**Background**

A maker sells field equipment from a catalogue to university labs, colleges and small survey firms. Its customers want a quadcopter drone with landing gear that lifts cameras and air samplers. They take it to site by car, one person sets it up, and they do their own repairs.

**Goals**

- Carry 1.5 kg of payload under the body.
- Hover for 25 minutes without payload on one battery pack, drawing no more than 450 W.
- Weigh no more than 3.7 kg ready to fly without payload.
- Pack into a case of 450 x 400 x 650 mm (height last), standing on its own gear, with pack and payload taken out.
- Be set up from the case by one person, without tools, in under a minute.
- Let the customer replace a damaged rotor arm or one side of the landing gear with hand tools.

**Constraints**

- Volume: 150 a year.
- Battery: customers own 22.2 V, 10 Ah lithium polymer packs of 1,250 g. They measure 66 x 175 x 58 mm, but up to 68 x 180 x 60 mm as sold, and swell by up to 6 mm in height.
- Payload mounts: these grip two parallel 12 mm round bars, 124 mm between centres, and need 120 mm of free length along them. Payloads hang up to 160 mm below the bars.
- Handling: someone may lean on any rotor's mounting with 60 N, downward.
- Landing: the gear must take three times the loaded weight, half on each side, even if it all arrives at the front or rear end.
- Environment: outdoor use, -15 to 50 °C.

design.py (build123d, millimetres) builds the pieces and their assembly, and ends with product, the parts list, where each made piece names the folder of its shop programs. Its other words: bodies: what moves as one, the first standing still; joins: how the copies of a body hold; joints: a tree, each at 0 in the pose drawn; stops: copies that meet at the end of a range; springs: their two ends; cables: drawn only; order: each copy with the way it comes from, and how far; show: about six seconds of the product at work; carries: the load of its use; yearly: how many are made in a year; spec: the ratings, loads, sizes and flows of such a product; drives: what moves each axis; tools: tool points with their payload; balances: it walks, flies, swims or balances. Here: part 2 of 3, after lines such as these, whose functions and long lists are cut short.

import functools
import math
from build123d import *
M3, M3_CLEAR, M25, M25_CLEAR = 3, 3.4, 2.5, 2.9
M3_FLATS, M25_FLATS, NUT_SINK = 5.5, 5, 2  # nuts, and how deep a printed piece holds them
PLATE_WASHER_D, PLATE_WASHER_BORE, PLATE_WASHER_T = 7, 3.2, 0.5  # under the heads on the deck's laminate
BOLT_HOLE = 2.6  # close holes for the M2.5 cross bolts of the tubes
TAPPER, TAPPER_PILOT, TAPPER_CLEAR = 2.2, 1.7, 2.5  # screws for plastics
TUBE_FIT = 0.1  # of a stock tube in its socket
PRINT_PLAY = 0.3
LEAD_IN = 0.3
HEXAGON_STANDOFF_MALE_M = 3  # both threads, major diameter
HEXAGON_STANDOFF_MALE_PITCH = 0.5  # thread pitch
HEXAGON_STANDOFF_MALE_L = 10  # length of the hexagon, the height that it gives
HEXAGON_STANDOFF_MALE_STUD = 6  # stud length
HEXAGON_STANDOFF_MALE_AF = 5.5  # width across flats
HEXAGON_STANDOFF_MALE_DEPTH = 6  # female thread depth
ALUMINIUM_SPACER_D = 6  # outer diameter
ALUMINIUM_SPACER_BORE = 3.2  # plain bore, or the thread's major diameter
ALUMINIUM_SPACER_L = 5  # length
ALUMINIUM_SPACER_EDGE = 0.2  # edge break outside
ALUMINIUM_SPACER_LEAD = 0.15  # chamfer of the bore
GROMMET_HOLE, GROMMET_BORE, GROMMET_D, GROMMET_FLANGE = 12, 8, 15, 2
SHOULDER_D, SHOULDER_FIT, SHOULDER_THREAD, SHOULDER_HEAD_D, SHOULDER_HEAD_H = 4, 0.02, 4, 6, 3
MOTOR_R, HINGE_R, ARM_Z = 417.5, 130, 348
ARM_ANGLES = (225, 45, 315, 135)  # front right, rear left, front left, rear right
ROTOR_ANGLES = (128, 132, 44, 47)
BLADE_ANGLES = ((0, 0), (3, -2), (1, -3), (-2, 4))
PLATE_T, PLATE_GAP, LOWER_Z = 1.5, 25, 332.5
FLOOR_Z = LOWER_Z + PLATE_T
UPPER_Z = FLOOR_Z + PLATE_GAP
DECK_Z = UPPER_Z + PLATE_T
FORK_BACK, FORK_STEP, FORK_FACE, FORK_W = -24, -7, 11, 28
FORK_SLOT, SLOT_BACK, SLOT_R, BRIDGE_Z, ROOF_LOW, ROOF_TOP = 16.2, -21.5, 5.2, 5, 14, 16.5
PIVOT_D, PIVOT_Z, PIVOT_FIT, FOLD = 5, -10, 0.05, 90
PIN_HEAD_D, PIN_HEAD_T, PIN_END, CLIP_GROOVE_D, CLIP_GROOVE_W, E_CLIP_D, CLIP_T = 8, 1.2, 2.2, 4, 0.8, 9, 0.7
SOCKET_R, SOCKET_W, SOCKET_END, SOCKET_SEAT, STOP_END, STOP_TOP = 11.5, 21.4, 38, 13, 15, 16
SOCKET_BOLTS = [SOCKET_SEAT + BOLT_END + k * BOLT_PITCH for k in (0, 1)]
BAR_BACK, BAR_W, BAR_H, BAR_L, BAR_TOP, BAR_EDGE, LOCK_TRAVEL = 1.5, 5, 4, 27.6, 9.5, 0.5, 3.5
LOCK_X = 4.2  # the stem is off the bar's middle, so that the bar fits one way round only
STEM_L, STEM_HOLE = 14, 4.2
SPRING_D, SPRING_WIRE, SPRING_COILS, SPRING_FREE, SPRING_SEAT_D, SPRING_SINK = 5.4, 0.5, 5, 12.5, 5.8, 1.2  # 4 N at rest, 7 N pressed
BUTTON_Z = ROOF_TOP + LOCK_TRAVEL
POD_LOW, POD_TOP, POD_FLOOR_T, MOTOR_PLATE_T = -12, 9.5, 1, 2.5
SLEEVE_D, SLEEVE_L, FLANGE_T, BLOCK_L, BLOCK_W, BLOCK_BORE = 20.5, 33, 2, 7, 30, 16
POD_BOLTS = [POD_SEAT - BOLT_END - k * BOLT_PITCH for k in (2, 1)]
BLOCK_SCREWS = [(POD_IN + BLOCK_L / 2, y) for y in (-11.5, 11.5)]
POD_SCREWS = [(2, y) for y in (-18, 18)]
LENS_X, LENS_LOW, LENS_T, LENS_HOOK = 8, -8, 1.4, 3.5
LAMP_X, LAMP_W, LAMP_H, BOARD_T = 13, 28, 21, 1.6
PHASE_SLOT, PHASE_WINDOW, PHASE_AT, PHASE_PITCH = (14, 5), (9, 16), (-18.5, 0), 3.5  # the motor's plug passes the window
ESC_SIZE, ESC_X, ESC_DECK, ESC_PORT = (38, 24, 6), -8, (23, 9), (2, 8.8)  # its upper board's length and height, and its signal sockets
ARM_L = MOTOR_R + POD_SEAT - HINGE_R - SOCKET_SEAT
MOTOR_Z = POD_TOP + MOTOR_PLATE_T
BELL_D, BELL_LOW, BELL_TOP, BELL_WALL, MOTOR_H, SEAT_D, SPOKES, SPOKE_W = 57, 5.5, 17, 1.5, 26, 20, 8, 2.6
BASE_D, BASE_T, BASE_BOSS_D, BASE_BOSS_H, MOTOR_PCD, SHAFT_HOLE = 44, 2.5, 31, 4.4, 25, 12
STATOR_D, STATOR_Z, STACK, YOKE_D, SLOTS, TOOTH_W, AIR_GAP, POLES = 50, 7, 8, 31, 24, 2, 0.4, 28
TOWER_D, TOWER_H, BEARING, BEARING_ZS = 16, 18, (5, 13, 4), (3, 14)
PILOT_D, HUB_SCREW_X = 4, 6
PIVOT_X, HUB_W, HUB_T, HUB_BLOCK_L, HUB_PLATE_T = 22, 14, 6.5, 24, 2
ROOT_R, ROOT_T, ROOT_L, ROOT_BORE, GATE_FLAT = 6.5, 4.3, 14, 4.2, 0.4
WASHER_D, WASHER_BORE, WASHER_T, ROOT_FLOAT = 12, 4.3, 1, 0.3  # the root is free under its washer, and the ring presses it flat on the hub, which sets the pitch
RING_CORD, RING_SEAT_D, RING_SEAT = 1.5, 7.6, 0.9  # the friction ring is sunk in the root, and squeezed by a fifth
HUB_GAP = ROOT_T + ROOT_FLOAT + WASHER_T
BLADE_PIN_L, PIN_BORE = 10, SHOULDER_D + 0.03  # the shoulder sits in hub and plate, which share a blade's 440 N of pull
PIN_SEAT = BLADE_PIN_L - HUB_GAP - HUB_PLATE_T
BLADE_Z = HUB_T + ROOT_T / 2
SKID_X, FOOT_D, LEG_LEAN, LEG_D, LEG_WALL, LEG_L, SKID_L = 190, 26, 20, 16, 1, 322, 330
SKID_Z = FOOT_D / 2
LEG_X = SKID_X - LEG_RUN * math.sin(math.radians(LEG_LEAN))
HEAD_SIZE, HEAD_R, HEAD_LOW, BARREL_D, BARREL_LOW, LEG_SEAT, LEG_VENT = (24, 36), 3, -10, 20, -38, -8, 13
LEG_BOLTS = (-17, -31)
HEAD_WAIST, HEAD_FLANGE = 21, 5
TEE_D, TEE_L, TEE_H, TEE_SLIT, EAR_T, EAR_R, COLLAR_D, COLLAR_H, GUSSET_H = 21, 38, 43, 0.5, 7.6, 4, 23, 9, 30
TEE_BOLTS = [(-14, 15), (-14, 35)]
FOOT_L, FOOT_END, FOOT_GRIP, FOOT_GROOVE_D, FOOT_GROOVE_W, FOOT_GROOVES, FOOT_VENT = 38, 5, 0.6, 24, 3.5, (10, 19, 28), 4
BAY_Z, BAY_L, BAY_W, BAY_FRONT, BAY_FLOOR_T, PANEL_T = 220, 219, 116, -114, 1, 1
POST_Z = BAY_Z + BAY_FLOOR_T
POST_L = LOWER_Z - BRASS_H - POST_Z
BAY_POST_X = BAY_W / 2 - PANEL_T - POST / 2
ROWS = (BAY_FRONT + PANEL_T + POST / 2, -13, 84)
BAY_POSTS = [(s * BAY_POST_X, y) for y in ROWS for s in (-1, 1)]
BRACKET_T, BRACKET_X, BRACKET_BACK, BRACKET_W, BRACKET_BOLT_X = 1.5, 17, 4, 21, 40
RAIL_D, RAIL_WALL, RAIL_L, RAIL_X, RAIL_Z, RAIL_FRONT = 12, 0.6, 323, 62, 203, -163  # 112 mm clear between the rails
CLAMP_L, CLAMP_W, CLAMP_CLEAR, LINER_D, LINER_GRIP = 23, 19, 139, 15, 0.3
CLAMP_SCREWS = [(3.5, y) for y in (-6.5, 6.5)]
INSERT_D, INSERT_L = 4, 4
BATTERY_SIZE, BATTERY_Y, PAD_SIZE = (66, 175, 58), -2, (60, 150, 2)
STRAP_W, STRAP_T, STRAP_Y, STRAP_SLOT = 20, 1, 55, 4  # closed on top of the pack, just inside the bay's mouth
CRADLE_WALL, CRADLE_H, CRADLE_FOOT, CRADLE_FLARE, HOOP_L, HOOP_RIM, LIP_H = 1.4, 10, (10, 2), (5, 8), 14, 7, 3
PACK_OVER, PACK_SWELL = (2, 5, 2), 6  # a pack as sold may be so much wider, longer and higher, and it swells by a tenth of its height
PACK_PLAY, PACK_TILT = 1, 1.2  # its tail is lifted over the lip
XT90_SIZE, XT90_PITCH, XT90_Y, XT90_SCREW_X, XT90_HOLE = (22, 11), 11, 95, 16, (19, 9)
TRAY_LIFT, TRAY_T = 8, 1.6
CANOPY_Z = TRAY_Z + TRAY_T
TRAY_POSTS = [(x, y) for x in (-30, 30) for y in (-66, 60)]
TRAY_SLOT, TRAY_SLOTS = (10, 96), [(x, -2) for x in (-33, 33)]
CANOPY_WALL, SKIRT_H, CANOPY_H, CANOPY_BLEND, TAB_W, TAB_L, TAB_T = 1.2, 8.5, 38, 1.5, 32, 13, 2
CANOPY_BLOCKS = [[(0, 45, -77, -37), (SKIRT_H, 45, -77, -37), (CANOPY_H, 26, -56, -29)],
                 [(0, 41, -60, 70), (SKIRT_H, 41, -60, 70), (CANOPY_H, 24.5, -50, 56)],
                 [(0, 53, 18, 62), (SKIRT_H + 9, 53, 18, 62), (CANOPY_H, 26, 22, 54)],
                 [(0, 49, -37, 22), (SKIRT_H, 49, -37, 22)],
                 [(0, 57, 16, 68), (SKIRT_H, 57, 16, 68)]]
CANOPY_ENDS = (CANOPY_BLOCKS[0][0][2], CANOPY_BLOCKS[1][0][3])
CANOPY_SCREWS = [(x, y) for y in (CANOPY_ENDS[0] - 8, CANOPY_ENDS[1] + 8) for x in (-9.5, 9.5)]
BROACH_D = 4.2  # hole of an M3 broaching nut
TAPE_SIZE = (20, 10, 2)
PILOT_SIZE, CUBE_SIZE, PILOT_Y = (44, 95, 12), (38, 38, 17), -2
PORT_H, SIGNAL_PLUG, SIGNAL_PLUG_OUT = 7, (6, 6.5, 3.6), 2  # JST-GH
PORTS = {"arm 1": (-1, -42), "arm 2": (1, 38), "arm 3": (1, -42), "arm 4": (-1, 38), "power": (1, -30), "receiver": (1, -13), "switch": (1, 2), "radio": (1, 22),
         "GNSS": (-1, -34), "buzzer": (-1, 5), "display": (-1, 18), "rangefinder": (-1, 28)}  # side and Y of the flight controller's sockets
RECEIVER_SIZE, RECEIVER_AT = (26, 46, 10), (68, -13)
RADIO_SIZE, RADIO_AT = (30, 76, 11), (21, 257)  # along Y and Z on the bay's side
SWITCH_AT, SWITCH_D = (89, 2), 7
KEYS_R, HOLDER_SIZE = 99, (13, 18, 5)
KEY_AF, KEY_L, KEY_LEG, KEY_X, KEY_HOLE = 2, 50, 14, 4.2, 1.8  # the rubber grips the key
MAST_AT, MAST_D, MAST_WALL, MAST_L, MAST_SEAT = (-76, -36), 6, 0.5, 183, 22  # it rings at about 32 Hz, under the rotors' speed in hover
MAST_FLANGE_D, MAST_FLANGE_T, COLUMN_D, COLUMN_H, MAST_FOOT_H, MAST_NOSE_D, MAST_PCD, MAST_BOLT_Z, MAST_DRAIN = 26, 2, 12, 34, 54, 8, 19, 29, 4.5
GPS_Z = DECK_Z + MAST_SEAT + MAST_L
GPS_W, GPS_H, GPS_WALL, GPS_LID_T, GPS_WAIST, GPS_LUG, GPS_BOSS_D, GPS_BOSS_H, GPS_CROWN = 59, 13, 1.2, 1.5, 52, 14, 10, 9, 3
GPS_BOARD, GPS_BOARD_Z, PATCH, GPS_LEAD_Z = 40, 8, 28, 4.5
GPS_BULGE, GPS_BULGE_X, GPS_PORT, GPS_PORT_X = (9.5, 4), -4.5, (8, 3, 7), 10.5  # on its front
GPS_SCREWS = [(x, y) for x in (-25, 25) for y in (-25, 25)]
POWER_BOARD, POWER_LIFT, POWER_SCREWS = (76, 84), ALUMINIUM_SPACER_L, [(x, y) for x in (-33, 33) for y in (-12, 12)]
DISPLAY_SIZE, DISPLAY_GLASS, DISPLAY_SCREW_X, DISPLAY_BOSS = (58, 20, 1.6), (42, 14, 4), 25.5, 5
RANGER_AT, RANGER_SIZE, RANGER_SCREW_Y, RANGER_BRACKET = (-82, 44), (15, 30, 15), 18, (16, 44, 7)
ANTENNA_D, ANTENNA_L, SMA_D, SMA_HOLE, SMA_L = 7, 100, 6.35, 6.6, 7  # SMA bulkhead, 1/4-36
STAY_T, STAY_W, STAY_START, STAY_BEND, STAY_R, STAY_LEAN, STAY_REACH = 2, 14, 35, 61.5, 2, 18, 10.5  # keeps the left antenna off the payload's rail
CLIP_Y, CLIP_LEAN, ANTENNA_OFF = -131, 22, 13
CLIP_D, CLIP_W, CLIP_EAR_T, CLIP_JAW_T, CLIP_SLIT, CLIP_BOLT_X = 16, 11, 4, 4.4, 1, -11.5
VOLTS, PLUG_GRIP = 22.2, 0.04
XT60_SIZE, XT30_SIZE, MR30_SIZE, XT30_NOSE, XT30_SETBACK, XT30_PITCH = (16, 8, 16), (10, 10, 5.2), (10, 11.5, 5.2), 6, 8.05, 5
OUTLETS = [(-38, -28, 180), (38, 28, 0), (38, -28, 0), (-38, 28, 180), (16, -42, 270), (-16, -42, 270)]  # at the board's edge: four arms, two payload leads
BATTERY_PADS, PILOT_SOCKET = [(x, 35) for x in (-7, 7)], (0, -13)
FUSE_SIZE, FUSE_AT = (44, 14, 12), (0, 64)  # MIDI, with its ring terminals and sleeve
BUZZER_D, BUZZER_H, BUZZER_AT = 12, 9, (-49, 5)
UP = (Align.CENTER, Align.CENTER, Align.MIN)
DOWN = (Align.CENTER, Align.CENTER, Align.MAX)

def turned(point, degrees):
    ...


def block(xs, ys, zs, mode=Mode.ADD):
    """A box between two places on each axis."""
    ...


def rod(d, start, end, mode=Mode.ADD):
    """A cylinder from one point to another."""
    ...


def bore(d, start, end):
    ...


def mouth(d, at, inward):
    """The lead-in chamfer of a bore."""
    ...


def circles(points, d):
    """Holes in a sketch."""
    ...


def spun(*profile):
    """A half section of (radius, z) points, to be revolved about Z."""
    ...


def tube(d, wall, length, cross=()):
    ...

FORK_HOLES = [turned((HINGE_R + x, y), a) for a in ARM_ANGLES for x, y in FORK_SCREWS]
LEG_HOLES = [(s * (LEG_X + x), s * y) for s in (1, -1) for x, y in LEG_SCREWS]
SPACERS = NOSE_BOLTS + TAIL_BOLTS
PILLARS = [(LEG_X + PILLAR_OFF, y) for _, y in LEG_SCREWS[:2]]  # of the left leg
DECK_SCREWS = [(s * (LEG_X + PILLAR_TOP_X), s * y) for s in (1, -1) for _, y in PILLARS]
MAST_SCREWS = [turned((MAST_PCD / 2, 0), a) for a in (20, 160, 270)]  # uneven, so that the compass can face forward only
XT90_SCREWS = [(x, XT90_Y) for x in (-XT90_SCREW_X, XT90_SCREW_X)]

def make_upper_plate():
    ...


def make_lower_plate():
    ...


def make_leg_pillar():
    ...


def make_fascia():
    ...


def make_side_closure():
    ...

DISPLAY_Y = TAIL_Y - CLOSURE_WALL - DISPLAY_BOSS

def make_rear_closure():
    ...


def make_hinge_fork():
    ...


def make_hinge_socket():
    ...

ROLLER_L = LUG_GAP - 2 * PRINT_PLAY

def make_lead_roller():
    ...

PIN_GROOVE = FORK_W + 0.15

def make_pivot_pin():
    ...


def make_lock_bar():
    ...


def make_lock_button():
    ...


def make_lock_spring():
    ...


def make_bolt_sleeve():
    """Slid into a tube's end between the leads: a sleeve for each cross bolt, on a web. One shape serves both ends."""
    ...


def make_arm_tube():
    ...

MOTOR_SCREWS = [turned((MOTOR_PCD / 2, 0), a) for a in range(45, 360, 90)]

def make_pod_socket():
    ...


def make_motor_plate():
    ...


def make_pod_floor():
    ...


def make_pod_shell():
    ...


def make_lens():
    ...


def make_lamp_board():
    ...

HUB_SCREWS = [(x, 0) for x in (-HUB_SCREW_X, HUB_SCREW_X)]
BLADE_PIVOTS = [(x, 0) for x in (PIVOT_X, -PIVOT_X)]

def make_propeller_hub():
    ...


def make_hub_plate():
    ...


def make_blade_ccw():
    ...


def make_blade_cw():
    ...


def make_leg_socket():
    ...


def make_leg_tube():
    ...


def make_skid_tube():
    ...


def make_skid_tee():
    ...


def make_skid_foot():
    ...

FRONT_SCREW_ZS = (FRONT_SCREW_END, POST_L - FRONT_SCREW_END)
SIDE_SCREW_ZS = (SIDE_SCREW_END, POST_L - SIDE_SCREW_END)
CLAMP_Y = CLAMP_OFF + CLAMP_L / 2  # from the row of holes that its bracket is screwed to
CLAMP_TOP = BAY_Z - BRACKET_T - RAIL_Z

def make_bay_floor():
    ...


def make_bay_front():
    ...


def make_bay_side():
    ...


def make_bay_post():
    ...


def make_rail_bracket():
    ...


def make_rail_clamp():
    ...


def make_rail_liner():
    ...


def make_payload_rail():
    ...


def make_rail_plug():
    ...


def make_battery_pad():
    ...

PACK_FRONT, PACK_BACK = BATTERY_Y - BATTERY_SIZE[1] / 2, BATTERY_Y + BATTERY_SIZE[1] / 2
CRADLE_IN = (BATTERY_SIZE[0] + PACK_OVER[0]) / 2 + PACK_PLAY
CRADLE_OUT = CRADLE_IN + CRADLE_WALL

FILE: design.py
def cradle_sides(start, bend, row, foot):
    """A low rail on each side of the pack, flared toward the bay's mouth, on a foot under a bracket's nut."""
    (wide, long), (foot_w, foot_t) = CRADLE_FLARE, CRADLE_FOOT
    with BuildPart() as sides:
        with BuildSketch():
            Polygon((CRADLE_IN, start), (CRADLE_OUT, start), (CRADLE_OUT, bend), (CRADLE_OUT + wide, bend + long), (CRADLE_IN + wide, bend + long), (CRADLE_IN, bend),
                    align=None)
        extrude(amount=CRADLE_H)
        block((CRADLE_IN, CRADLE_IN + foot_w), foot, (0, foot_t + NUT_SINK))
        block((CRADLE_OUT, CRADLE_IN + foot_w), [row + s * (M3_FLATS + PRINT_PLAY) / 2 for s in (-1, 1)], (foot_t, foot_t + NUT_SINK), Mode.SUBTRACT)  # holds the nut
        bore(M3_CLEAR, (BRACKET_BOLT_X, row, 0), (BRACKET_BOLT_X, row, foot_t))
        mirror(about=Plane.YZ)
    return sides.part


def make_battery_hoop():
    """Takes the pack's nose, and stops it."""
    front, roof = PACK_FRONT - PRINT_PLAY, PAD_SIZE[2] + BATTERY_SIZE[2] + PACK_OVER[2] + PACK_SWELL + PACK_PLAY
    back = front + HOOP_L
    with BuildPart() as hoop:
        add(cradle_sides(front, back, ROWS[0], (BAY_FRONT + PANEL_T + PRINT_PLAY, back)))
        block((-CRADLE_OUT, CRADLE_OUT), (front - CRADLE_WALL, back), (0, roof + CRADLE_WALL))
        block((-CRADLE_IN, CRADLE_IN), (front, back), (0, roof), Mode.SUBTRACT)
        block((HOOP_RIM - CRADLE_IN, CRADLE_IN - HOOP_RIM), (front - CRADLE_WALL, front), (HOOP_RIM, roof - HOOP_RIM), Mode.SUBTRACT)
        with BuildSketch(Plane.YZ):
            with Locations((back, roof)):
                Polygon((0, 0), (2 * LIP_H, LIP_H), (2 * LIP_H, LIP_H + CRADLE_WALL), (0, CRADLE_WALL), align=None)  # lead-in
        extrude(amount=CRADLE_OUT, both=True)
    return hoop.part


def make_battery_guide():
    """Leads the pack in at the bay's mouth; its tail drops behind the lip."""
    back, lip = PACK_BACK + PACK_OVER[1] + PACK_PLAY + PRINT_PLAY, PAD_SIZE[2] + LIP_H
    bend, foot = back + lip, (ROWS[2] - CRADLE_FOOT[0] / 2, ROWS[2] + CRADLE_FOOT[0] / 2)
    with BuildPart() as guide:
        add(cradle_sides(PACK_BACK - HOOP_L, bend, ROWS[2], foot))
        with BuildSketch(Plane.YZ):
            Polygon((back, 0), (bend, 0), (bend, CRADLE_WALL), (back + CRADLE_WALL, lip), (back, lip), align=None)
        extrude(amount=CRADLE_OUT, both=True)
    return guide.part


def make_antenna_clip():
    with BuildPart() as clip:
        with BuildSketch(Plane.XZ):
            Circle(CLIP_D / 2)
            Rectangle(ANTENNA_OFF + CLIP_W / 2, CLIP_EAR_T, align=(Align.MIN, Align.CENTER))
            Rectangle(3.5 - CLIP_BOLT_X, CLIP_JAW_T, align=(Align.MAX, Align.CENTER))
            Circle((RAIL_D + TUBE_FIT) / 2, mode=Mode.SUBTRACT)
            Rectangle(2 * CLIP_D, CLIP_SLIT, align=(Align.MAX, Align.CENTER), mode=Mode.SUBTRACT)
        extrude(amount=CLIP_W / 2, both=True)
        with Locations((ANTENNA_OFF, 0)):
            Hole(SMA_HOLE / 2 + 0.1)
        with Locations((CLIP_BOLT_X, 0)):
            Hole(M25_CLEAR / 2)
    return clip.part


STAY_HOLES = [(BRACKET_BOLT_X, 0), (BAY_POST_X, 0)]
STAY_EAR = Pos(STAY_BEND, 0, STAY_T + STAY_R) * Rot(0, -STAY_LEAN, 0) * Pos(0, 0, -STAY_T - STAY_R)  # the underside, where the bend ends


def stay_flat(start, end, rounded):
    """A stretch of the antenna stay's strip, with round corners at its first (0) or last (-1) end."""
    with BuildSketch() as flat:
        with Locations(((start + end) / 2, 0)):
            Rectangle(end - start, STAY_W)
        fillet(flat.vertices().group_by(Axis.X)[rounded], 4)
        circles([(STAY_REACH, 0)] if rounded else STAY_HOLES, SMA_HOLE if rounded else M3_CLEAR)
    return flat.sketch


def make_antenna_stay():
    with BuildPart() as stay:
        extrude(stay_flat(STAY_START, STAY_BEND, 0), amount=STAY_T)
        revolve(stay.faces().sort_by(Axis.X)[-1], Axis((STAY_BEND, 0, STAY_T + STAY_R), (0, -1, 0)), STAY_LEAN)
        extrude(STAY_EAR * stay_flat(0, STAY_REACH + STAY_W / 2, -1), amount=STAY_T)
    return stay.part


def make_rangefinder_bracket():
    with BuildPart() as bracket:
        with BuildSketch():
            RectangleRounded(*RANGER_BRACKET[:2], 3)
            circles([(0, s * y) for s in (-1, 1) for y in (RANGER_SCREW_Y, RANGER_SCREW_Y / 2)], TAPPER_PILOT)
            RectangleRounded(10, 10, 2, mode=Mode.SUBTRACT)
        extrude(amount=-RANGER_BRACKET[2])
    return bracket.part


# Tray, canopy and mast

def canopy_block(levels, wall=0.0):
    """One faceted block of the canopy, or with a wall the room inside it."""
    with BuildPart() as part:
        for z, half, front, back in levels:
            with BuildSketch(Plane.XY.offset(z - wall if z == levels[-1][0] else z)):
                with Locations((0, (front + back) / 2)):
                    RectangleRounded(2 * half - 2.6 * wall, back - front - 2.6 * wall, 3 - wall)
        loft(ruled=True)
        if not wall:
            fillet(part.edges().group_by(Axis.Z)[-1], CANOPY_BLEND)
    return part.part


def make_canopy():
    with BuildPart() as canopy:
        for levels in CANOPY_BLOCKS:
            add(canopy_block(levels))
        for end, way in zip(CANOPY_ENDS, (-1, 1)):
            with BuildSketch():
                with Locations((0, end + way * (TAB_L - 5) / 2)):
                    RectangleRounded(TAB_W, TAB_L + 5, 3)
                circles(CANOPY_SCREWS, M3_CLEAR)
            extrude(amount=TAB_T)
        for levels in CANOPY_BLOCKS:
            add(canopy_block(levels, CANOPY_WALL), mode=Mode.SUBTRACT)
    return canopy.part


def make_tray():
    with BuildPart() as tray:
        with BuildSketch() as outline:
            for _, half, front, back in (levels[0] for levels in CANOPY_BLOCKS[:1] + CANOPY_BLOCKS[3:]):
                with Locations((0, (front + back) / 2)):
                    Rectangle(2 * half, back - front)
            for width, beyond in ((2 * CANOPY_BLOCKS[1][0][1] - 4, 5), (TAB_W, TAB_L)):
                with Locations((0, sum(CANOPY_ENDS) / 2)):
                    Rectangle(width, CANOPY_ENDS[1] - CANOPY_ENDS[0] + 2 * beyond)
            fillet(outline.vertices(), 1.6)
            with Locations(*TRAY_SLOTS):
                RectangleRounded(*TRAY_SLOT, 4, mode=Mode.SUBTRACT)
            with Locations((0, PILOT_Y)):
                RectangleRounded(36, 60, 6, mode=Mode.SUBTRACT)
            circles(TRAY_POSTS, M3_CLEAR)
            circles(CANOPY_SCREWS, BROACH_D)
        extrude(amount=TRAY_T)
    return tray.part


def make_mounting_pad():
    with BuildPart() as pad:
        with BuildSketch():
            RectangleRounded(*TAPE_SIZE[:2], 1)
        extrude(amount=TAPE_SIZE[2])
    return pad.part


def make_key_holder():
    with BuildPart() as holder:
        Box(*HOLDER_SIZE, align=UP)
        with BuildSketch(Plane.XZ):
            with Locations((-KEY_X, HOLDER_SIZE[2] / 2), (KEY_X, HOLDER_SIZE[2] / 2)):
                Circle(KEY_HOLE / 2)
        extrude(amount=HOLDER_SIZE[1], both=True, mode=Mode.SUBTRACT)
    return holder.part


def make_mast_foot():
    with BuildPart() as foot:
        revolve(spun((MAST_DRAIN / 2, 0), (MAST_FLANGE_D / 2, 0), (MAST_FLANGE_D / 2, MAST_FLANGE_T), (COLUMN_D / 2, MAST_FLANGE_T), (COLUMN_D / 2, COLUMN_H),
                     (MAST_NOSE_D / 2, MAST_FOOT_H), (MAST_DRAIN / 2, MAST_FOOT_H)), Axis.Z)
        bore(MAST_D + TUBE_FIT, (0, 0, MAST_SEAT), (0, 0, MAST_FOOT_H))
        mouth(MAST_D + TUBE_FIT, (0, 0, MAST_FOOT_H), (0, 0, -1))
        bore(BOLT_HOLE, (0, -COLUMN_D, MAST_BOLT_Z), (0, COLUMN_D, MAST_BOLT_Z))
        for x, y in MAST_SCREWS:
            bore(M25_CLEAR, (x, y, 0), (x, y, MAST_FLANGE_T))
    return foot.part


MAST_HOLES = (MAST_BOLT_Z - MAST_SEAT, MAST_L - GPS_BOSS_H / 2)  # a cross bolt at each end keeps the compass's heading


def make_mast():
    return tube(MAST_D, MAST_WALL, MAST_L, MAST_HOLES)


def receiver_outline():
    with BuildSketch() as outline:
        Rectangle(GPS_WAIST, GPS_WAIST)
        with GridLocations(GPS_W - GPS_LUG, GPS_W - GPS_LUG, 2, 2):
            Rectangle(GPS_LUG, GPS_LUG)
        fillet(outline.vertices(), 1.4)
    return outline.sketch


def make_gnss_case():
    with BuildPart() as case:
        extrude(receiver_outline(), amount=GPS_H)
        block(*[(-GPS_BOARD / 2 + 1.5, GPS_BOARD / 2 - 1.5)] * 2, (GPS_WALL, GPS_H), Mode.SUBTRACT)
        block(*[(-GPS_BOARD / 2 - PRINT_PLAY, GPS_BOARD / 2 + PRINT_PLAY)] * 2, (GPS_BOARD_Z, GPS_H), Mode.SUBTRACT)  # ledges for the module
        for size in ((GPS_WAIST - 2 * GPS_WALL, GPS_W - 2 * GPS_LUG), (GPS_W - 2 * GPS_LUG, GPS_WAIST - 2 * GPS_WALL)):
            with Locations((0, 0, GPS_WALL)):
                Box(*size, GPS_H, align=UP, mode=Mode.SUBTRACT)
        Cylinder(GPS_BOSS_D / 2, GPS_BOSS_H, align=DOWN)
        bore(MAST_D + PRINT_PLAY, (0, 0, -GPS_BOSS_H), (0, 0, 0))
        mouth(MAST_D + PRINT_PLAY, (0, 0, -GPS_BOSS_H), (0, 0, 1))
        bore(BOLT_HOLE, (0, -GPS_BOSS_D, -GPS_BOSS_H / 2), (0, GPS_BOSS_D, -GPS_BOSS_H / 2))
        with BuildSketch():
            with Locations((GPS_BULGE_X, -GPS_WAIST / 2)):
                Ellipse(*GPS_BULGE)
            with Locations((GPS_PORT_X, -GPS_WAIST / 2)):
                Rectangle(GPS_PORT[0] + 2 * GPS_WALL, GPS_PORT[1] + GPS_WALL, align=(Align.CENTER, Align.MIN))
        extrude(amount=GPS_H)
        with Locations((GPS_PORT_X, -GPS_WAIST / 2, GPS_H / 2)):
            Box(*GPS_PORT, align=(Align.CENTER, Align.MIN, Align.CENTER), mode=Mode.SUBTRACT)
        block((GPS_BOARD / 2, GPS_W), (-2.2, 2.2), (GPS_WALL, GPS_H - 3), Mode.SUBTRACT)  # the lead's way out
        for x, y in GPS_SCREWS:
            bore(TAPPER_PILOT, (x, y, 0), (x, y, GPS_H))
    return case.part


def make_gnss_lid():
    with BuildPart() as lid:
        extrude(receiver_outline(), amount=GPS_LID_T)
        for z, width in ((GPS_LID_T, GPS_BOARD + 2), (GPS_LID_T + GPS_CROWN, PATCH + 6)):
            with BuildSketch(Plane.XY.offset(z)):
                RectangleRounded(width, width, 3)
        loft()
        Box(PATCH + 4, PATCH + 4, GPS_H - GPS_BOARD_Z - BOARD_T, align=DOWN)  # a foam pad presses the module up against this rim
        Box(PATCH + 0.6, PATCH + 0.6, 2 * GPS_H, mode=Mode.SUBTRACT)
        with Locations(*GPS_SCREWS):
            Hole(TAPPER_CLEAR / 2)
    return lid.part


def outlet_pin(outlet, side):
    x, y, way = outlet
    dx, dy = turned((-XT30_SETBACK, side * XT30_PITCH / 2), way)
    return x + dx, y + dy


def make_power_board():
    with BuildPart() as board:
        with BuildSketch():
            RectangleRounded(*POWER_BOARD, 3)
            circles(POWER_SCREWS, 3.2)
            circles(BATTERY_PADS, 4.4)
            circles([outlet_pin(outlet, side) for outlet in OUTLETS for side in (-1, 1)], 1.9)
        extrude(amount=BOARD_T)
    return board.part


# Bought units

def make_motor_base():
    with BuildPart() as base:
        with BuildSketch():
            Circle(BASE_D / 2)
            with PolarLocations(-PHASE_AT[0], 4):
                SlotOverall(*PHASE_SLOT, rotation=90, mode=Mode.SUBTRACT)
        extrude(amount=BASE_T)
        Cylinder(BASE_BOSS_D / 2, BASE_BOSS_H, align=UP)
        Cylinder(TOWER_D / 2, TOWER_H, align=UP)
        Hole(BEARING[1] / 2 - 1)
        bore(BEARING[1], (0, 0, 0), (0, 0, BEARING_ZS[0] + BEARING[2]))
        bore(BEARING[1], (0, 0, BEARING_ZS[1]), (0, 0, TOWER_H))
        with Locations(*MOTOR_SCREWS):
            Hole(M3 / 2)
    return base.part


@functools.cache
def make_motor_stator():
    with BuildPart() as core:
        with BuildSketch(Plane.XY.offset(STATOR_Z)):
            Circle(STATOR_D / 2)
            Circle(STATOR_D / 2 - 1, mode=Mode.SUBTRACT)
            with PolarLocations(STATOR_D / 2, SLOTS, 180 / SLOTS):
                Rectangle(3, 1.4, mode=Mode.SUBTRACT)
            with PolarLocations((STATOR_D + YOKE_D) / 4 - 0.5, SLOTS):
                Rectangle((STATOR_D - YOKE_D) / 2, TOOTH_W)
            Circle(YOKE_D / 2)
            Circle(TOWER_D / 2, mode=Mode.SUBTRACT)
        extrude(amount=STACK)
    return core.part


def make_motor_windings():
    inner, outer, turns = YOKE_D / 2 + 0.8, STATOR_D / 2 - 1.4, 2
    with BuildPart() as coils:
        with PolarLocations((inner + outer) / 2, SLOTS), Locations((0, 0, STATOR_Z + STACK / 2)):
            Box(outer - inner, 2 * TOOTH_W, STACK + 2 * turns)
            Box(outer - inner, TOOTH_W, STACK, mode=Mode.SUBTRACT)
        revolve(spun((inner + 1, STATOR_Z - turns - 0.4), (outer - 2, STATOR_Z - turns - 0.4), (outer - 2, STATOR_Z - 1), (inner + 1, STATOR_Z - 1)),
                Axis.Z)  # the links between the coils
    return coils.part


def make_motor_magnets():
    with BuildPart() as magnets:
        with BuildSketch(Plane.XY.offset(STATOR_Z - 0.5)):
            Circle(BELL_D / 2 - BELL_WALL)
            Circle(STATOR_D / 2 + AIR_GAP, mode=Mode.SUBTRACT)
            with PolarLocations(STATOR_D / 2 + AIR_GAP, POLES):
                Rectangle(2.6, 1.2, mode=Mode.SUBTRACT)
        extrude(amount=STACK + 1)
    return magnets.part


def make_motor_bell():
    r, seat, shaft = BELL_D / 2, SEAT_D / 2, BEARING[0] / 2
    with BuildPart() as bell:
        revolve(spun((r - BELL_WALL, BELL_LOW), (r, BELL_LOW), (r, BELL_TOP - 0.5), (r - 0.5, BELL_TOP), (r - 3, BELL_TOP), (r - 3, BELL_TOP - 1.4),
                     (r - BELL_WALL, BELL_TOP - 1.4)), Axis.Z)
        revolve(spun((0, 1.5), (shaft + 1, 1.5), (shaft + 1, BEARING_ZS[0]), (shaft, BEARING_ZS[0]), (shaft, TOWER_H), (shaft + 1, TOWER_H), (shaft + 1, TOWER_H + 1.5),
                     (seat, TOWER_H + 1.5),
                     (seat, MOTOR_H), (PILOT_D / 2 - 0.02, MOTOR_H), (PILOT_D / 2 - 0.02, MOTOR_H + 3 - LEAD_IN), (PILOT_D / 2 - LEAD_IN, MOTOR_H + 3), (0, MOTOR_H + 3)),
                     Axis.Z)
        for k in range(SPOKES):
            with BuildSketch(Plane.XZ.rotated((0, 0, (k + 0.5) * 360 / SPOKES))):
                Polygon((seat - 1, MOTOR_H - 5), (r - 4, BELL_TOP + 0.6), (r - 2.8, BELL_TOP - 0.5), (r - 1, BELL_TOP - 0.5), (r - 1, BELL_TOP + 0.5),
                        (r - 4, BELL_TOP + 2.6), (seat - 1, MOTOR_H - 2), align=None)
            extrude(amount=SPOKE_W / 2, both=True)
        for x, y in HUB_SCREWS:
            bore(M3, (x, y, TOWER_H + 1), (x, y, MOTOR_H))
    return bell.part


def make_motor_bearing():
    inside, outside, width = BEARING
    with BuildPart() as bearing:
        revolve(spun((inside / 2, 0), (3.7, 0), (3.7, 0.3), (5.4, 0.3), (5.4, 0), (outside / 2, 0), (outside / 2, width), (5.4, width), (5.4, width - 0.3),
                     (3.7, width - 0.3), (3.7, width), (inside / 2, width)), Axis.Z)
    return bearing.part


def rounded_box(size, radius):
    with BuildPart() as part:
        with BuildSketch():
            RectangleRounded(*size[:2], radius)
        extrude(amount=size[2])
    return part.part


def sleeved_plug(size):
    """The sleeved half of an XT30 or MR30: a body, and a nose toward +X."""
    _, width, height = size
    with BuildPart() as plug:
        Box(*size, align=(Align.MAX, Align.CENTER, Align.MIN))
        block((0, XT30_NOSE), (0.8 - (width + PLUG_GRIP) / 2, (width + PLUG_GRIP) / 2 - 0.8), (0.7, height - 0.7))
    return plug.part


def shrouded_plug(size):
    """The half that takes that nose."""
    _, width, height = size
    with BuildPart() as plug:
        Box(*size, align=(Align.MIN, Align.CENTER, Align.MIN))
        block((0, XT30_NOSE), (0.8 - width / 2, width / 2 - 0.8), (0.7, height - 0.7), Mode.SUBTRACT)
    return plug.part


ESC_INLET, ESC_OUTLET = Pos(-ESC_SIZE[0] / 2, 0, ESC_SIZE[2]), Pos(ESC_SIZE[0] / 2 - MR30_SIZE[0], 0, ESC_DECK[1])
ESC_PORTS = [Location(Plane((ESC_PORT[0], s * ESC_PORT[1], ESC_DECK[1]), x_dir=(0, 0, 1), z_dir=(0, -s, 0))) for s in (1, -1)]  # signal, lamp


def make_speed_controller():
    length, width, height = ESC_SIZE
    with BuildPart() as unit:
        add(rounded_box(ESC_SIZE, 2))
        with Locations(((length - ESC_DECK[0]) / 2, 0)):
            add(rounded_box((ESC_DECK[0], width, ESC_DECK[1]), 2))
        for y in (-8.6, 8.6):
            rod(6.3, (1 - length / 2, y, height + 2.8), (13 - length / 2, y, height + 2.8))  # bus capacitors
        for place, size in ((ESC_INLET, XT30_SIZE), (ESC_OUTLET, MR30_SIZE)):
            with Locations(place):
                add(shrouded_plug(size))
        with Locations(*ESC_PORTS):
            add(make_signal_plug(0), mode=Mode.SUBTRACT)
    return unit.part


def make_battery():
    with BuildPart() as pack:
        Box(*BATTERY_SIZE, align=UP)
        fillet(pack.edges().filter_by(Axis.Y), 3)
    return pack.part


def make_battery_strap():
    height = BAY_FLOOR_T + PAD_SIZE[2] + BATTERY_SIZE[2]
    with BuildPart() as strap:
        with BuildSketch(Plane.XZ):
            with Locations((0, height / 2)):
                RectangleRounded(BATTERY_SIZE[0] + 2 * STRAP_T, height + 2 * STRAP_T, STRAP_T)
                Rectangle(BATTERY_SIZE[0], height, mode=Mode.SUBTRACT)
        extrude(amount=STRAP_W / 2, both=True)
    return strap.part


def make_battery_socket():
    with BuildPart() as socket:
        with BuildSketch():
            RectangleRounded(2 * XT90_SCREW_X + 8, XT90_SIZE[1] + 3, 3)
            circles([(x, 0) for x, _ in XT90_SCREWS], M25_CLEAR)
        extrude(amount=-3)
        Box(XT90_SIZE[0] + 2, XT90_SIZE[1] + 2, 14, align=DOWN)
        block((-XT90_SIZE[0] / 2 + 1, XT90_SIZE[0] / 2 - 1), (-XT90_SIZE[1] / 2 + 1, XT90_SIZE[1] / 2 - 1), (-14, -4), Mode.SUBTRACT)
        Box(XT90_HOLE[0] - 2, XT90_HOLE[1] - 2, 4, align=UP)
    return socket.part


def make_battery_plug():
    with BuildPart() as plug:
        Box(*XT90_SIZE, 14, align=DOWN)
        Box(XT90_SIZE[0] - 2 + PLUG_GRIP, XT90_SIZE[1] - 2 + PLUG_GRIP, 10, align=UP)
    return plug.part


def make_payload_plug():
    with BuildPart() as plug:
        with BuildSketch() as section:
            Rectangle(*XT60_SIZE[:2])
            chamfer(section.vertices().group_by(Axis.X)[0], 2.5)  # the key of an XT60
        extrude(amount=-XT60_SIZE[2])
        for x in (-3.6, 3.6):
            bore(3.5, (x, 0, -XT60_SIZE[2]), (x, 0, -7))
    return plug.part


def make_lead_tie():
    with BuildPart() as tie:
        with BuildSketch(Plane.XZ):
            with BuildLine():
                ThreePointArc((-3, 0), (-22, -10), (-35, -30))
            trace(line_width=1.4)
        extrude(amount=2.4, both=True)
        Box(9, 6.5, 4.8)
        Box(6.4, 3.6, 6, mode=Mode.SUBTRACT)
    return tie.part


def cable_tie(length, width):
    """Drawn tight round a bundle of this section, and trimmed."""
    with BuildPart() as tie:
        with BuildSketch():
            SlotOverall(length + 2, width + 2)
            with Locations((length / 2 + 2.5, 0)):
                Rectangle(4, 4.5)
            SlotOverall(length, width, mode=Mode.SUBTRACT)
        extrude(amount=2.5)
    return tie.part


def make_grommet():
    with BuildPart() as grommet:
        with Locations((0, 0, PLATE_T + GROMMET_FLANGE / 2), (0, 0, -GROMMET_FLANGE / 2)):
            Cylinder(GROMMET_D / 2, GROMMET_FLANGE)
        fillet(grommet.edges().filter_by(GeomType.CIRCLE), 0.4 * GROMMET_FLANGE)
        Cylinder(GROMMET_HOLE / 2, PLATE_T, align=UP)
        Hole(GROMMET_BORE / 2)
    return grommet.part


def make_main_fuse():
    with BuildPart() as fuse:
        Box(*FUSE_SIZE, align=UP)
        fillet(fuse.edges().filter_by(Axis.X).group_by(Axis.Z)[-1], 3)
    return fuse.part


def make_buzzer():
    with BuildPart() as buzzer:
        Cylinder(BUZZER_D / 2, BUZZER_H, align=UP)
        bore(2, (0, 0, BUZZER_H - 2), (0, 0, BUZZER_H))
    return buzzer.part


def make_signal_plug(grip=PLUG_GRIP):
    length, width, height = SIGNAL_PLUG
    with BuildPart() as plug:
        with BuildSketch(Plane.YZ.offset(SIGNAL_PLUG_OUT)):
            Rectangle(width + grip, height)
            Rectangle(width / 3, height / 2 + 0.8, align=(Align.CENTER, Align.MIN))  # the latch, which keys it
        extrude(amount=-length)
    return plug.part


def make_flight_controller():
    with BuildPart() as unit:
        add(rounded_box(PILOT_SIZE, 4))
        with Locations((0, 0, PILOT_SIZE[2])):
            add(rounded_box(CUBE_SIZE, 3))
        for side, y in PORTS.values():
            with Locations(Pos(side * PILOT_SIZE[0] / 2, y - PILOT_Y, PORT_H) * Rot(0, 0, 90 - 90 * side)):
                add(make_signal_plug(0), mode=Mode.SUBTRACT)
    return unit.part


def make_receiver():
    with BuildPart() as unit:
        add(rounded_box(RECEIVER_SIZE, 2))
        chamfer(unit.edges().group_by(Axis.Z)[-1], 1)
    return unit.part


def make_radio():
    with BuildPart() as unit:
        add(rounded_box(RADIO_SIZE, 3))
        with Locations((0, 0, RADIO_SIZE[2])), GridLocations(4, 0, 6, 1):
            Box(1.6, RADIO_SIZE[1] - 16, 3, mode=Mode.SUBTRACT)  # cooling ribs
    return unit.part


def make_gnss_module():
    with BuildPart() as unit:
        Box(GPS_BOARD, GPS_BOARD, BOARD_T, align=UP)
        add(rounded_box((PATCH, PATCH, GPS_H + GPS_LID_T + GPS_CROWN - GPS_BOARD_Z), 3))
        Box(GPS_BOARD - 10, 17, 5.3, align=DOWN)  # its shield squeezes the foam pad by a quarter
    return unit.part


def make_display():
    with BuildPart() as unit:
        Box(*DISPLAY_SIZE, align=DOWN)
        Box(*DISPLAY_GLASS, align=UP)
        with Locations((-DISPLAY_SCREW_X, 0), (DISPLAY_SCREW_X, 0)):
            Hole(TAPPER_CLEAR / 2)
    return unit.part


def make_rangefinder():
    with BuildPart() as unit:
        Box(*RANGER_SIZE, align=DOWN)
        with BuildSketch():
            SlotCenterToCenter(2 * RANGER_SCREW_Y, 6, rotation=90)
            circles([(0, -RANGER_SCREW_Y), (0, RANGER_SCREW_Y)], TAPPER_CLEAR)
        extrude(amount=-2)
        for y in (-7, 7):
            bore(11, (0, y, -RANGER_SIZE[2]), (0, y, 1.5 - RANGER_SIZE[2]))  # lenses
    return unit.part


def make_arming_switch():
    with BuildPart() as switch:
        revolve(spun((0, -12), (SWITCH_D / 2, -12), (SWITCH_D / 2, 0), (4.5, 0), (4.5, 1), (2.5, 1), (2.5, 3), (0, 3)), Axis.Z)
    return switch.part


def make_antenna():
    with BuildPart() as antenna:
        revolve(spun((0, -ANTENNA_L), (ANTENNA_D / 2 - 0.3, -ANTENNA_L), (ANTENNA_D / 2, -14), (4.5, -12), (4.5, 0), (SMA_D / 2, 0), (SMA_D / 2, SMA_L), (0, SMA_L)), Axis.Z)
        fillet(antenna.edges().group_by(Axis.Z)[0], 2.5)
    return antenna.part


def make_hex_key():
    with BuildPart() as key:
        with BuildLine():
            FilletPolyline((0, -KEY_L / 2), (0, KEY_L / 2), (-KEY_LEG, KEY_L / 2), radius=3)
        with BuildSketch(Plane.XZ.offset(KEY_L / 2)):
            RegularPolygon(KEY_AF / 2, 6, major_radius=False)
        sweep()
    return key.part


# Standard parts

def screw(d, length, head_d, head_h, key, domed=False):
    with BuildPart() as part:
        Cylinder(head_d / 2, head_h, align=UP)
        fillet(part.edges().group_by(Axis.Z)[-1], head_h * (0.8 if domed else 0.1))
        Cylinder(d / 2, length, align=DOWN)
        with BuildSketch(Plane.XY.offset(head_h)):
            RegularPolygon(key / 2, 6, major_radius=False)
        extrude(amount=-head_h * 0.6, mode=Mode.SUBTRACT)
    return part.part


@functools.cache
def button_screw(d, length):
    return screw(d, length, *{M3: (5.7, 1.65, 2), M25: (4.7, 1.4, 1.5)}[d], domed=True)


@functools.cache
def tapping_screw():
    return screw(TAPPER, 6.5, 4.2, 1.8, 1.5, domed=True)


def nut(d, flats, height, collar=0.0):
    with BuildPart() as part:
        with BuildSketch():
            RegularPolygon(flats / 2, 6, major_radius=False)
        extrude(amount=height)
        if collar:
            Cylinder(flats / 2 - 0.2, collar, align=UP)
        Hole(d / 2)
    return part.part


@functools.cache
def lock_nut(d):
    return nut(d, *{M3: (M3_FLATS, 2.4, 4), M25: (M25_FLATS, 2, 2.75)}[d])


def make_hexagon_standoff_male_standoff(length=HEXAGON_STANDOFF_MALE_L):
    up, down = (Align.CENTER, Align.CENTER, Align.MIN), (Align.CENTER, Align.CENTER, Align.MAX)
    with BuildPart() as standoff:
        Cylinder(0.59 * HEXAGON_STANDOFF_MALE_AF, length, align=up)
        chamfer(standoff.edges().filter_by(GeomType.CIRCLE), 0.08 * HEXAGON_STANDOFF_MALE_AF)  # turned ends, which cut the hexagon's corners
        with BuildSketch():
            RegularPolygon(HEXAGON_STANDOFF_MALE_AF / 2, 6, major_radius=False, rotation=30)
        extrude(amount=length, mode=Mode.INTERSECT)
        with Locations((0, 0, length)):
            Cylinder(HEXAGON_STANDOFF_MALE_M / 2, HEXAGON_STANDOFF_MALE_DEPTH, align=down, mode=Mode.SUBTRACT)  # female thread, at its major diameter
        Cylinder(HEXAGON_STANDOFF_MALE_M / 2 - 0.65 * HEXAGON_STANDOFF_MALE_PITCH, 1.5 * HEXAGON_STANDOFF_MALE_PITCH, align=down)  # undercut
        with Locations((0, 0, -1.5 * HEXAGON_STANDOFF_MALE_PITCH)):
            Cylinder(HEXAGON_STANDOFF_MALE_M / 2, HEXAGON_STANDOFF_MALE_STUD - 1.5 * HEXAGON_STANDOFF_MALE_PITCH, align=down)  # stud
        chamfer(standoff.edges().group_by(Axis.Z)[0], 0.6 * HEXAGON_STANDOFF_MALE_PITCH)
    return standoff.part


def make_aluminium_spacer_sleeve():
    with BuildPart() as sleeve:
        Cylinder(ALUMINIUM_SPACER_D / 2, ALUMINIUM_SPACER_L, align=(Align.CENTER, Align.CENTER, Align.MIN))
        chamfer(sleeve.edges().filter_by(GeomType.CIRCLE), ALUMINIUM_SPACER_EDGE)
        Cylinder(ALUMINIUM_SPACER_BORE / 2, ALUMINIUM_SPACER_L, align=(Align.CENTER, Align.CENTER, Align.MIN), mode=Mode.SUBTRACT)
        chamfer(sleeve.edges().filter_by(GeomType.CIRCLE).sort_by(SortBy.RADIUS)[:2], ALUMINIUM_SPACER_LEAD)
    return sleeve.part

def shoulder_screw(length):
    with BuildPart() as part:
        with Locations((0, 0, length)):
            add(screw(SHOULDER_D - SHOULDER_FIT, length, SHOULDER_HEAD_D, SHOULDER_HEAD_H, 2))
        Cylinder(M3 / 2, SHOULDER_THREAD, align=DOWN)
    return part.part


def make_e_clip():
    with BuildPart() as clip:
        Cylinder(E_CLIP_D / 2, CLIP_T, align=UP)
        Hole(CLIP_GROOVE_D / 2)
        Box(E_CLIP_D, 3.3, 2, align=(Align.MIN, Align.CENTER, Align.CENTER), mode=Mode.SUBTRACT)
    return clip.part


def make_broaching_nut():
    with BuildPart() as part:
        Cylinder(2.8, 1.5, align=UP)
        Cylinder(BROACH_D / 2, 1.5, align=DOWN)  # knurled to 4.7, which cuts its own seat in the laminate
        Hole(M3 / 2)
    return part.part


def make_washer():
    return tube(WASHER_D, (WASHER_D - WASHER_BORE) / 2, WASHER_T)


def make_plate_washer():
    return tube(PLATE_WASHER_D, (PLATE_WASHER_D - PLATE_WASHER_BORE) / 2, PLATE_WASHER_T)


def make_o_ring():
    with BuildPart() as ring:
        Torus((SHOULDER_D + RING_CORD) / 2, RING_CORD / 2)
    return ring.part


def make_insert():
    with BuildPart() as part:
        Cylinder(INSERT_D / 2, INSERT_L, align=DOWN)
        Hole(M3 / 2)
    return part.part


# Places

def facing(at, z, x=None):
    return Location(Plane(at, x_dir=x, z_dir=z))


def above(points, z):
    """Screws that go down into a face at z, or nuts that stand on it."""
    return [Pos(x, y, z) for x, y in points]


def below(points, z):
    """Screws that go up into a face at z, or nuts that hang under it."""
    return [Pos(x, y, z) * Rot(180, 0, 0) for x, y in points]


def across(points, half, side):
    """Heads (side -1) or nuts (1) of cross bolts at these (x, z), on faces half a width from the middle."""
    return [facing((x, side * half, z), (0, side, 0), (0, 0, 1)) for x, z in points]


def through(at, way, half):
    """The places of the head and the nut of a cross bolt, whose head faces this way."""
    return [facing(Vector(at) + Vector(way) * s * half, Vector(way) * s, (0, 0, 1)) for s in (1, -1)]


def copies(piece, frames, places=(Location(),)):
    return [frame * place * piece for frame in frames for place in places]


HINGES = [Rot(0, 0, a) * Pos(HINGE_R, 0, ARM_Z) for a in ARM_ANGLES]
PINS = [hinge * facing((0, -s * FORK_W / 2, PIVOT_Z), (0, s, 0), (-1, 0, 0)) for hinge, s in zip(HINGES, (-1, -1, 1, 1))]  # heads toward nose and tail
LOCKS = [hinge * Pos(LOCK_X, 0, 0) for hinge in HINGES]
PODS = [Rot(0, 0, a) * Pos(MOTOR_R, 0, ARM_Z) for a in ARM_ANGLES]
ESCS = [pod * Pos(ESC_X, 0, POD_LOW) for pod in PODS]
MOTORS = [pod * Pos(0, 0, MOTOR_Z) for pod in PODS]
ROTORS = [motor * Rot(0, 0, turn - a) for motor, turn, a in zip(MOTORS, ROTOR_ANGLES, ARM_ANGLES)]
HUBS = [rotor * Pos(0, 0, MOTOR_H) for rotor in ROTORS]
BLADES = [hub * Rot(0, 0, end) * Pos(PIVOT_X, 0, BLADE_Z) * Rot(0, 0, lag) for hub, lags in zip(HUBS, BLADE_ANGLES) for end, lag in zip((0, 180), lags)]
SIDES = [Rot(0, 0, 0), Rot(0, 0, 180)]
LEG_TOPS = [side * Pos(LEG_X, 0, LOWER_Z) * Rot(0, -LEG_LEAN, 0) for side in SIDES]
TEES = [Pos(s * SKID_X, 0, SKID_Z) * Rot(0, -s * LEG_LEAN, 0) for s in (1, -1)]
LEG_PINS = [through((0, 0, z), (1, 0, 0), BARREL_D / 2) for z in LEG_BOLTS]
BRACKET_ROWS = [(s, y, way) for y, way in ((ROWS[0], 1), (ROWS[2], -1)) for s in (1, -1)]
BRACKETS = [facing((0, y, BAY_Z - BRACKET_T / 2), (0, 0, s * way), (s, 0, 0)) for s, y, way in BRACKET_ROWS]
BRACKET_BOLTS = [(s * BRACKET_BOLT_X, y) for s, y, _ in BRACKET_ROWS]
CLAMPS = [Pos(s * RAIL_X, y + way * CLAMP_Y, RAIL_Z) * Rot(0, 0, 90 - 90 * s) for s, y, way in BRACKET_ROWS]
STAY = Pos(0, ROWS[1], BAY_Z - STAY_T)
CLIP = Pos(-RAIL_X, CLIP_Y, RAIL_Z) * Rot(0, CLIP_LEAN, 0)
ANTENNAS = [STAY * STAY_EAR * Pos(STAY_REACH, 0, 0), CLIP * Pos(ANTENNA_OFF, 0, -CLIP_EAR_T / 2)]
MAST = Pos(*MAST_AT, DECK_Z)
GPS = Pos(*MAST_AT, GPS_Z)
MAST_PINS = [through((*MAST_AT, DECK_Z + MAST_SEAT + z), (0, -1, 0), d / 2) for z, d in zip(MAST_HOLES, (COLUMN_D, GPS_BOSS_D))]
KEYS = Rot(0, 0, ARM_ANGLES[1]) * Pos(KEYS_R, 0, DECK_Z)
BOARD_Z = FLOOR_Z + POWER_LIFT
OUTLET_PLACES = [Pos(x, y, BOARD_Z + BOARD_T) * Rot(0, 0, turn) for x, y, turn in OUTLETS]
PAD_T = TAPE_SIZE[2]
PORT_Z = CANOPY_Z + PAD_T + PORT_H
PORT_PLACES = [Pos(side * PILOT_SIZE[0] / 2, y, PORT_Z) * Rot(0, 0, 90 - 90 * side) for side, y in PORTS.values()]
BATTERY_Z = POST_Z + PAD_SIZE[2]
RADIO = facing((BAY_W / 2, *RADIO_AT), (1, 0, 0), (0, 0, -1))
RANGER_Z = LOWER_Z - RANGER_BRACKET[2]
DISPLAY = facing((0, DISPLAY_Y, FLOOR_Z + PLATE_GAP / 2), (0, 1, 0), (1, 0, 0))
PAYLOAD_PLUGS = [Pos(81, -78, 196.5) * Rot(0, 0, 25) * Rot(0, 35, 0), Pos(-61, -140, 235) * Rot(0, 0, 10) * Rot(0, -8, 0)]
TIE = Pos(-64, -140, 265)

if __name__ == "__main__":
    m3x6, m3x8, cross_bolt = button_screw(M3, 6), button_screw(M3, 8), button_screw(M25, 25)
    nut_m3, nut_m25, tapper = lock_nut(M3), lock_nut(M25), tapping_screw()
    lens, pad, signal_plug = make_lens(), make_mounting_pad(), make_signal_plug()
    socket_bolts, pod_bolts = [(x, 0) for x in SOCKET_BOLTS], [(x, 0) for x in POD_BOLTS]
    assembly = Compound(children=[
        Pos(0, 0, LOWER_Z) * make_lower_plate(),  # Lower plate-1
        Pos(0, 0, UPPER_Z) * make_upper_plate(),  # Upper plate-1
        *copies(make_hexagon_standoff_male_standoff(PLATE_GAP), below(SPACERS, UPPER_Z)),  # Frame standoff
        *copies(make_leg_pillar(), SIDES, above(PILLARS, FLOOR_Z)),  # Leg pillar
        *copies(m3x8, above(DECK_SCREWS, DECK_Z + PLATE_WASHER_T)),  # Deck screw, thread lock
        Pos(0, 0, FLOOR_Z) * make_fascia(),  # Fascia-1
        *copies(make_side_closure(), SIDES, [Pos(0, 0, FLOOR_Z)]),  # Side closure
        Pos(0, 0, FLOOR_Z) * make_rear_closure(),  # Rear closure-1
        *copies(m3x6, below(SPACERS, LOWER_Z - PLATE_WASHER_T)),  # Frame screw, thread lock
        *copies(nut_m3, above(SPACERS, DECK_Z)),  # Frame nut

        *copies(make_hinge_fork(), HINGES),  # Hinge fork
        *copies(m3x8, below(FORK_HOLES, LOWER_Z - PLATE_WASHER_T) + above(FORK_HOLES, DECK_Z + PLATE_WASHER_T)),  # Fork screw, thread lock
        *copies(make_plate_washer(), below(FORK_HOLES + SPACERS, LOWER_Z) + above(BAY_POSTS, FLOOR_Z) + above(FORK_HOLES + DECK_SCREWS, DECK_Z)),  # Plate washer
        *copies(make_hinge_socket(), HINGES),  # Hinge socket
        *copies(make_pivot_pin(), PINS),  # Pivot pin
        *copies(make_e_clip(), PINS, [Pos(0, 0, PIN_GROOVE)]),  # Pivot clip
        *copies(make_lead_roller(), HINGES, [facing((0, -ROLLER_L / 2, PIVOT_Z), (0, 1, 0))]),  # Lead roller
        *copies(make_lock_bar(), LOCKS, [Pos(0, 0, BAR_TOP)]),  # Lock bar
        *copies(shoulder_screw(STEM_L), LOCKS, [Pos(0, 0, BAR_TOP)]),  # Lock stem, thread lock
        *copies(make_lock_spring(), LOCKS, [Pos(0, 0, ROOF_TOP - SPRING_SINK)]),  # Lock spring
        *copies(make_lock_button(), LOCKS, [Pos(0, 0, BUTTON_Z)]),  # Lock button
        *copies(make_arm_tube(), HINGES, [facing((SOCKET_SEAT, 0, 0), (1, 0, 0), (0, 0, -1))]),  # Arm tube
        *copies(make_bolt_sleeve(), HINGES, [facing((x, 0, 0), (way, 0, 0), (0, 0, -1)) for x, way in ((SOCKET_SEAT, 1), (SOCKET_SEAT + ARM_L, -1))]),  # Bolt sleeve
        *copies(cross_bolt, HINGES, across(socket_bolts, SOCKET_W / 2, -1)),  # Socket bolt
        *copies(nut_m25, HINGES, across(socket_bolts, SOCKET_W / 2, 1)),  # Socket nut

        *copies(make_pod_socket(), PODS),  # Pod socket
        *copies(cross_bolt, PODS, across(pod_bolts, SLEEVE_D / 2, -1)),  # Pod bolt
        *copies(nut_m25, PODS, across(pod_bolts, SLEEVE_D / 2, 1)),  # Pod nut
        *copies(make_pod_shell(), PODS),  # Pod shell
        *copies(make_motor_plate(), PODS, [Pos(0, 0, POD_TOP)]),  # Motor plate
        *copies(make_pod_floor(), PODS, [Pos(0, 0, POD_LOW - POD_FLOOR_T)]),  # Pod floor
        *copies(m3x6, PODS, above(BLOCK_SCREWS, MOTOR_Z) + below(BLOCK_SCREWS, POD_LOW - POD_FLOOR_T)),  # Block screw, thread lock
        *copies(screw(M25, 25, 4.5, 2.5, 2), PODS, below(POD_SCREWS, POD_LOW - POD_FLOOR_T)),  # Pod screw, thread lock
        *copies(lens, PODS[0::2], [Pos(0, 0, LENS_LOW)]),  # Red lens
        *copies(lens, PODS[1::2], [Pos(0, 0, LENS_LOW)]),  # Green lens
        *copies(make_lamp_board(), PODS, [facing((LAMP_X, 0, POD_LOW + LAMP_H / 2), (1, 0, 0), (0, 1, 0))]),  # Lamp board
        *copies(make_speed_controller(), ESCS),  # Speed controller
        *copies(sleeved_plug(XT30_SIZE), ESCS, [ESC_INLET]),  # Controller plug
        *copies(sleeved_plug(MR30_SIZE), ESCS, [ESC_OUTLET]),  # Motor plug
        *copies(signal_plug, ESCS, ESC_PORTS),  # Pod plug

        *copies(make_motor_base(), MOTORS),  # Motor base
        *copies(make_motor_stator(), MOTORS),  # Motor stator
        *copies(make_motor_windings(), MOTORS),  # Motor windings
        *copies(make_motor_bearing(), MOTORS, [Pos(0, 0, z) for z in BEARING_ZS]),  # Motor bearing
        *copies(make_motor_bell(), ROTORS),  # Motor bell
        *copies(make_motor_magnets(), ROTORS),  # Motor magnets
        *copies(m3x6, PODS, below(MOTOR_SCREWS, POD_TOP)),  # Motor screw, thread lock

        *copies(make_propeller_hub(), HUBS),  # Propeller hub
        *copies(make_hub_plate(), HUBS, [Pos(0, 0, HUB_T + HUB_GAP)]),  # Hub plate
        *copies(button_screw(M3, 20), HUBS, above(HUB_SCREWS, HUB_T + HUB_GAP + HUB_PLATE_T)),  # Hub screw, thread lock
        *copies(make_blade_ccw(), BLADES[:4]),  # Propeller blade CCW
        *copies(make_blade_cw(), BLADES[4:]),  # Propeller blade CW
        *copies(shoulder_screw(BLADE_PIN_L), HUBS, above(BLADE_PIVOTS, HUB_T - PIN_SEAT)),  # Shoulder screw, thread lock
        *copies(make_o_ring(), HUBS, above(BLADE_PIVOTS, HUB_T + ROOT_T + (ROOT_FLOAT - RING_SEAT) / 2)),  # Friction ring
        *copies(make_washer(), HUBS, above(BLADE_PIVOTS, HUB_T + ROOT_T + ROOT_FLOAT)),  # Blade washer

        *copies(make_leg_socket(), LEG_TOPS),  # Leg socket
        *copies(button_screw(M3, 14), below(LEG_HOLES, LOWER_Z - HEAD_FLANGE)),  # Leg screw, thread lock
        *copies(make_leg_tube(), LEG_TOPS, [Pos(0, 0, LEG_SEAT - LEG_L) * Rot(0, 0, 90)]),  # Leg tube
        *copies(cross_bolt, LEG_TOPS, [head for head, _ in LEG_PINS]),  # Leg bolt
        *copies(nut_m25, LEG_TOPS, [tail for _, tail in LEG_PINS]),  # Leg nut
        *copies(make_skid_tee(), TEES),  # Skid tee
        *copies(button_screw(M25, 12), TEES, [facing((EAR_T / 2, y, z), (1, 0, 0), (0, 0, 1)) for y, z in TEE_BOLTS]),  # Tee bolt
        *copies(nut_m25, TEES, [facing((-EAR_T / 2, y, z), (-1, 0, 0), (0, 0, 1)) for y, z in TEE_BOLTS]),  # Tee nut
        *copies(make_skid_tube(), TEES, [facing((0, -SKID_L / 2, 0), (0, 1, 0))]),  # Skid tube
        *copies(make_skid_foot(), TEES, [facing((0, s * (SKID_L / 2 + FOOT_END - FOOT_L), 0), (0, s, 0)) for s in (-1, 1)]),  # Skid foot

        Pos(0, 0, BAY_Z) * make_bay_floor(),  # Bay floor-1
        *copies(make_bay_post(), above(BAY_POSTS, POST_Z)),  # Bay post
        facing((0, BAY_FRONT + PANEL_T, POST_Z), (0, -1, 0), (1, 0, 0)) * make_bay_front(),  # Bay front-1
        *copies(make_bay_side(), [facing((x, 0, POST_Z), (1, 0, 0), (0, 1, 0)) for x in (-BAY_W / 2, BAY_W / 2 - PANEL_T)]),  # Bay side
        *copies(button_screw(M25, 6), [facing((x, BAY_FRONT, POST_Z + z), (0, -1, 0)) for x, _ in BAY_POSTS[:2] for z in FRONT_SCREW_ZS]),  # Panel screw, thread lock
        *copies(button_screw(M25, 6), [facing((s * BAY_W / 2, y, POST_Z + z), (s, 0, 0)) for s in (-1, 1) for y in ROWS for z in SIDE_SCREW_ZS]),  # Panel screw, thread lock
        *copies(make_hexagon_standoff_male_standoff(), above(BAY_POSTS, POST_Z + POST_L)),  # Bay standoff
        *copies(m3x6, above(BAY_POSTS, FLOOR_Z + PLATE_WASHER_T)),  # Bay screw, thread lock
        *copies(m3x8, below(BAY_POSTS[:2] + BAY_POSTS[4:], BAY_Z - BRACKET_T)),  # Corner screw, thread lock
        *copies(m3x6, below(BAY_POSTS[2:3], BAY_Z)),  # Floor screw, thread lock
        *copies(make_rail_bracket(), BRACKETS),  # Rail bracket
        *copies(button_screw(M3, 10), below(BRACKET_BOLTS, BAY_Z - BRACKET_T)),  # Bracket bolt
        *copies(nut_m3, above(BRACKET_BOLTS, POST_Z + CRADLE_FOOT[1])),  # Bracket nut
        *copies(make_rail_clamp(), CLAMPS),  # Rail clamp
        *copies(make_insert(), CLAMPS, above(CLAMP_SCREWS, CLAMP_TOP)),  # Clamp insert
        *copies(m3x6, CLAMPS, above(CLAMP_SCREWS, CLAMP_TOP + BRACKET_T)),  # Clamp screw, thread lock
        *copies(make_rail_liner(), CLAMPS, [facing((0, -CLAMP_L / 2, 0), (0, 1, 0))]),  # Rail liner
        *copies(make_payload_rail(), [facing((s * RAIL_X, RAIL_FRONT, RAIL_Z), (0, 1, 0)) for s in (1, -1)]),  # Payload rail
        *copies(make_rail_plug(), [facing((s * RAIL_X, y, RAIL_Z), (0, way, 0)) for y, way in ((RAIL_FRONT, 1), (RAIL_FRONT + RAIL_L, -1)) for s in (1, -1)]),  # Rail plug

        Pos(0, BATTERY_Y, POST_Z) * make_battery_pad(),  # Battery pad-1
        Pos(0, BATTERY_Y, BATTERY_Z) * make_battery(),  # Battery-1
        Pos(0, 0, POST_Z) * make_battery_hoop(),  # Battery hoop-1
        Pos(0, 0, POST_Z) * make_battery_guide(),  # Battery guide-1
        Pos(0, STRAP_Y, BAY_Z) * make_battery_strap(),  # Battery strap-1
        Pos(0, XT90_Y, LOWER_Z) * make_battery_socket(),  # Battery socket-1
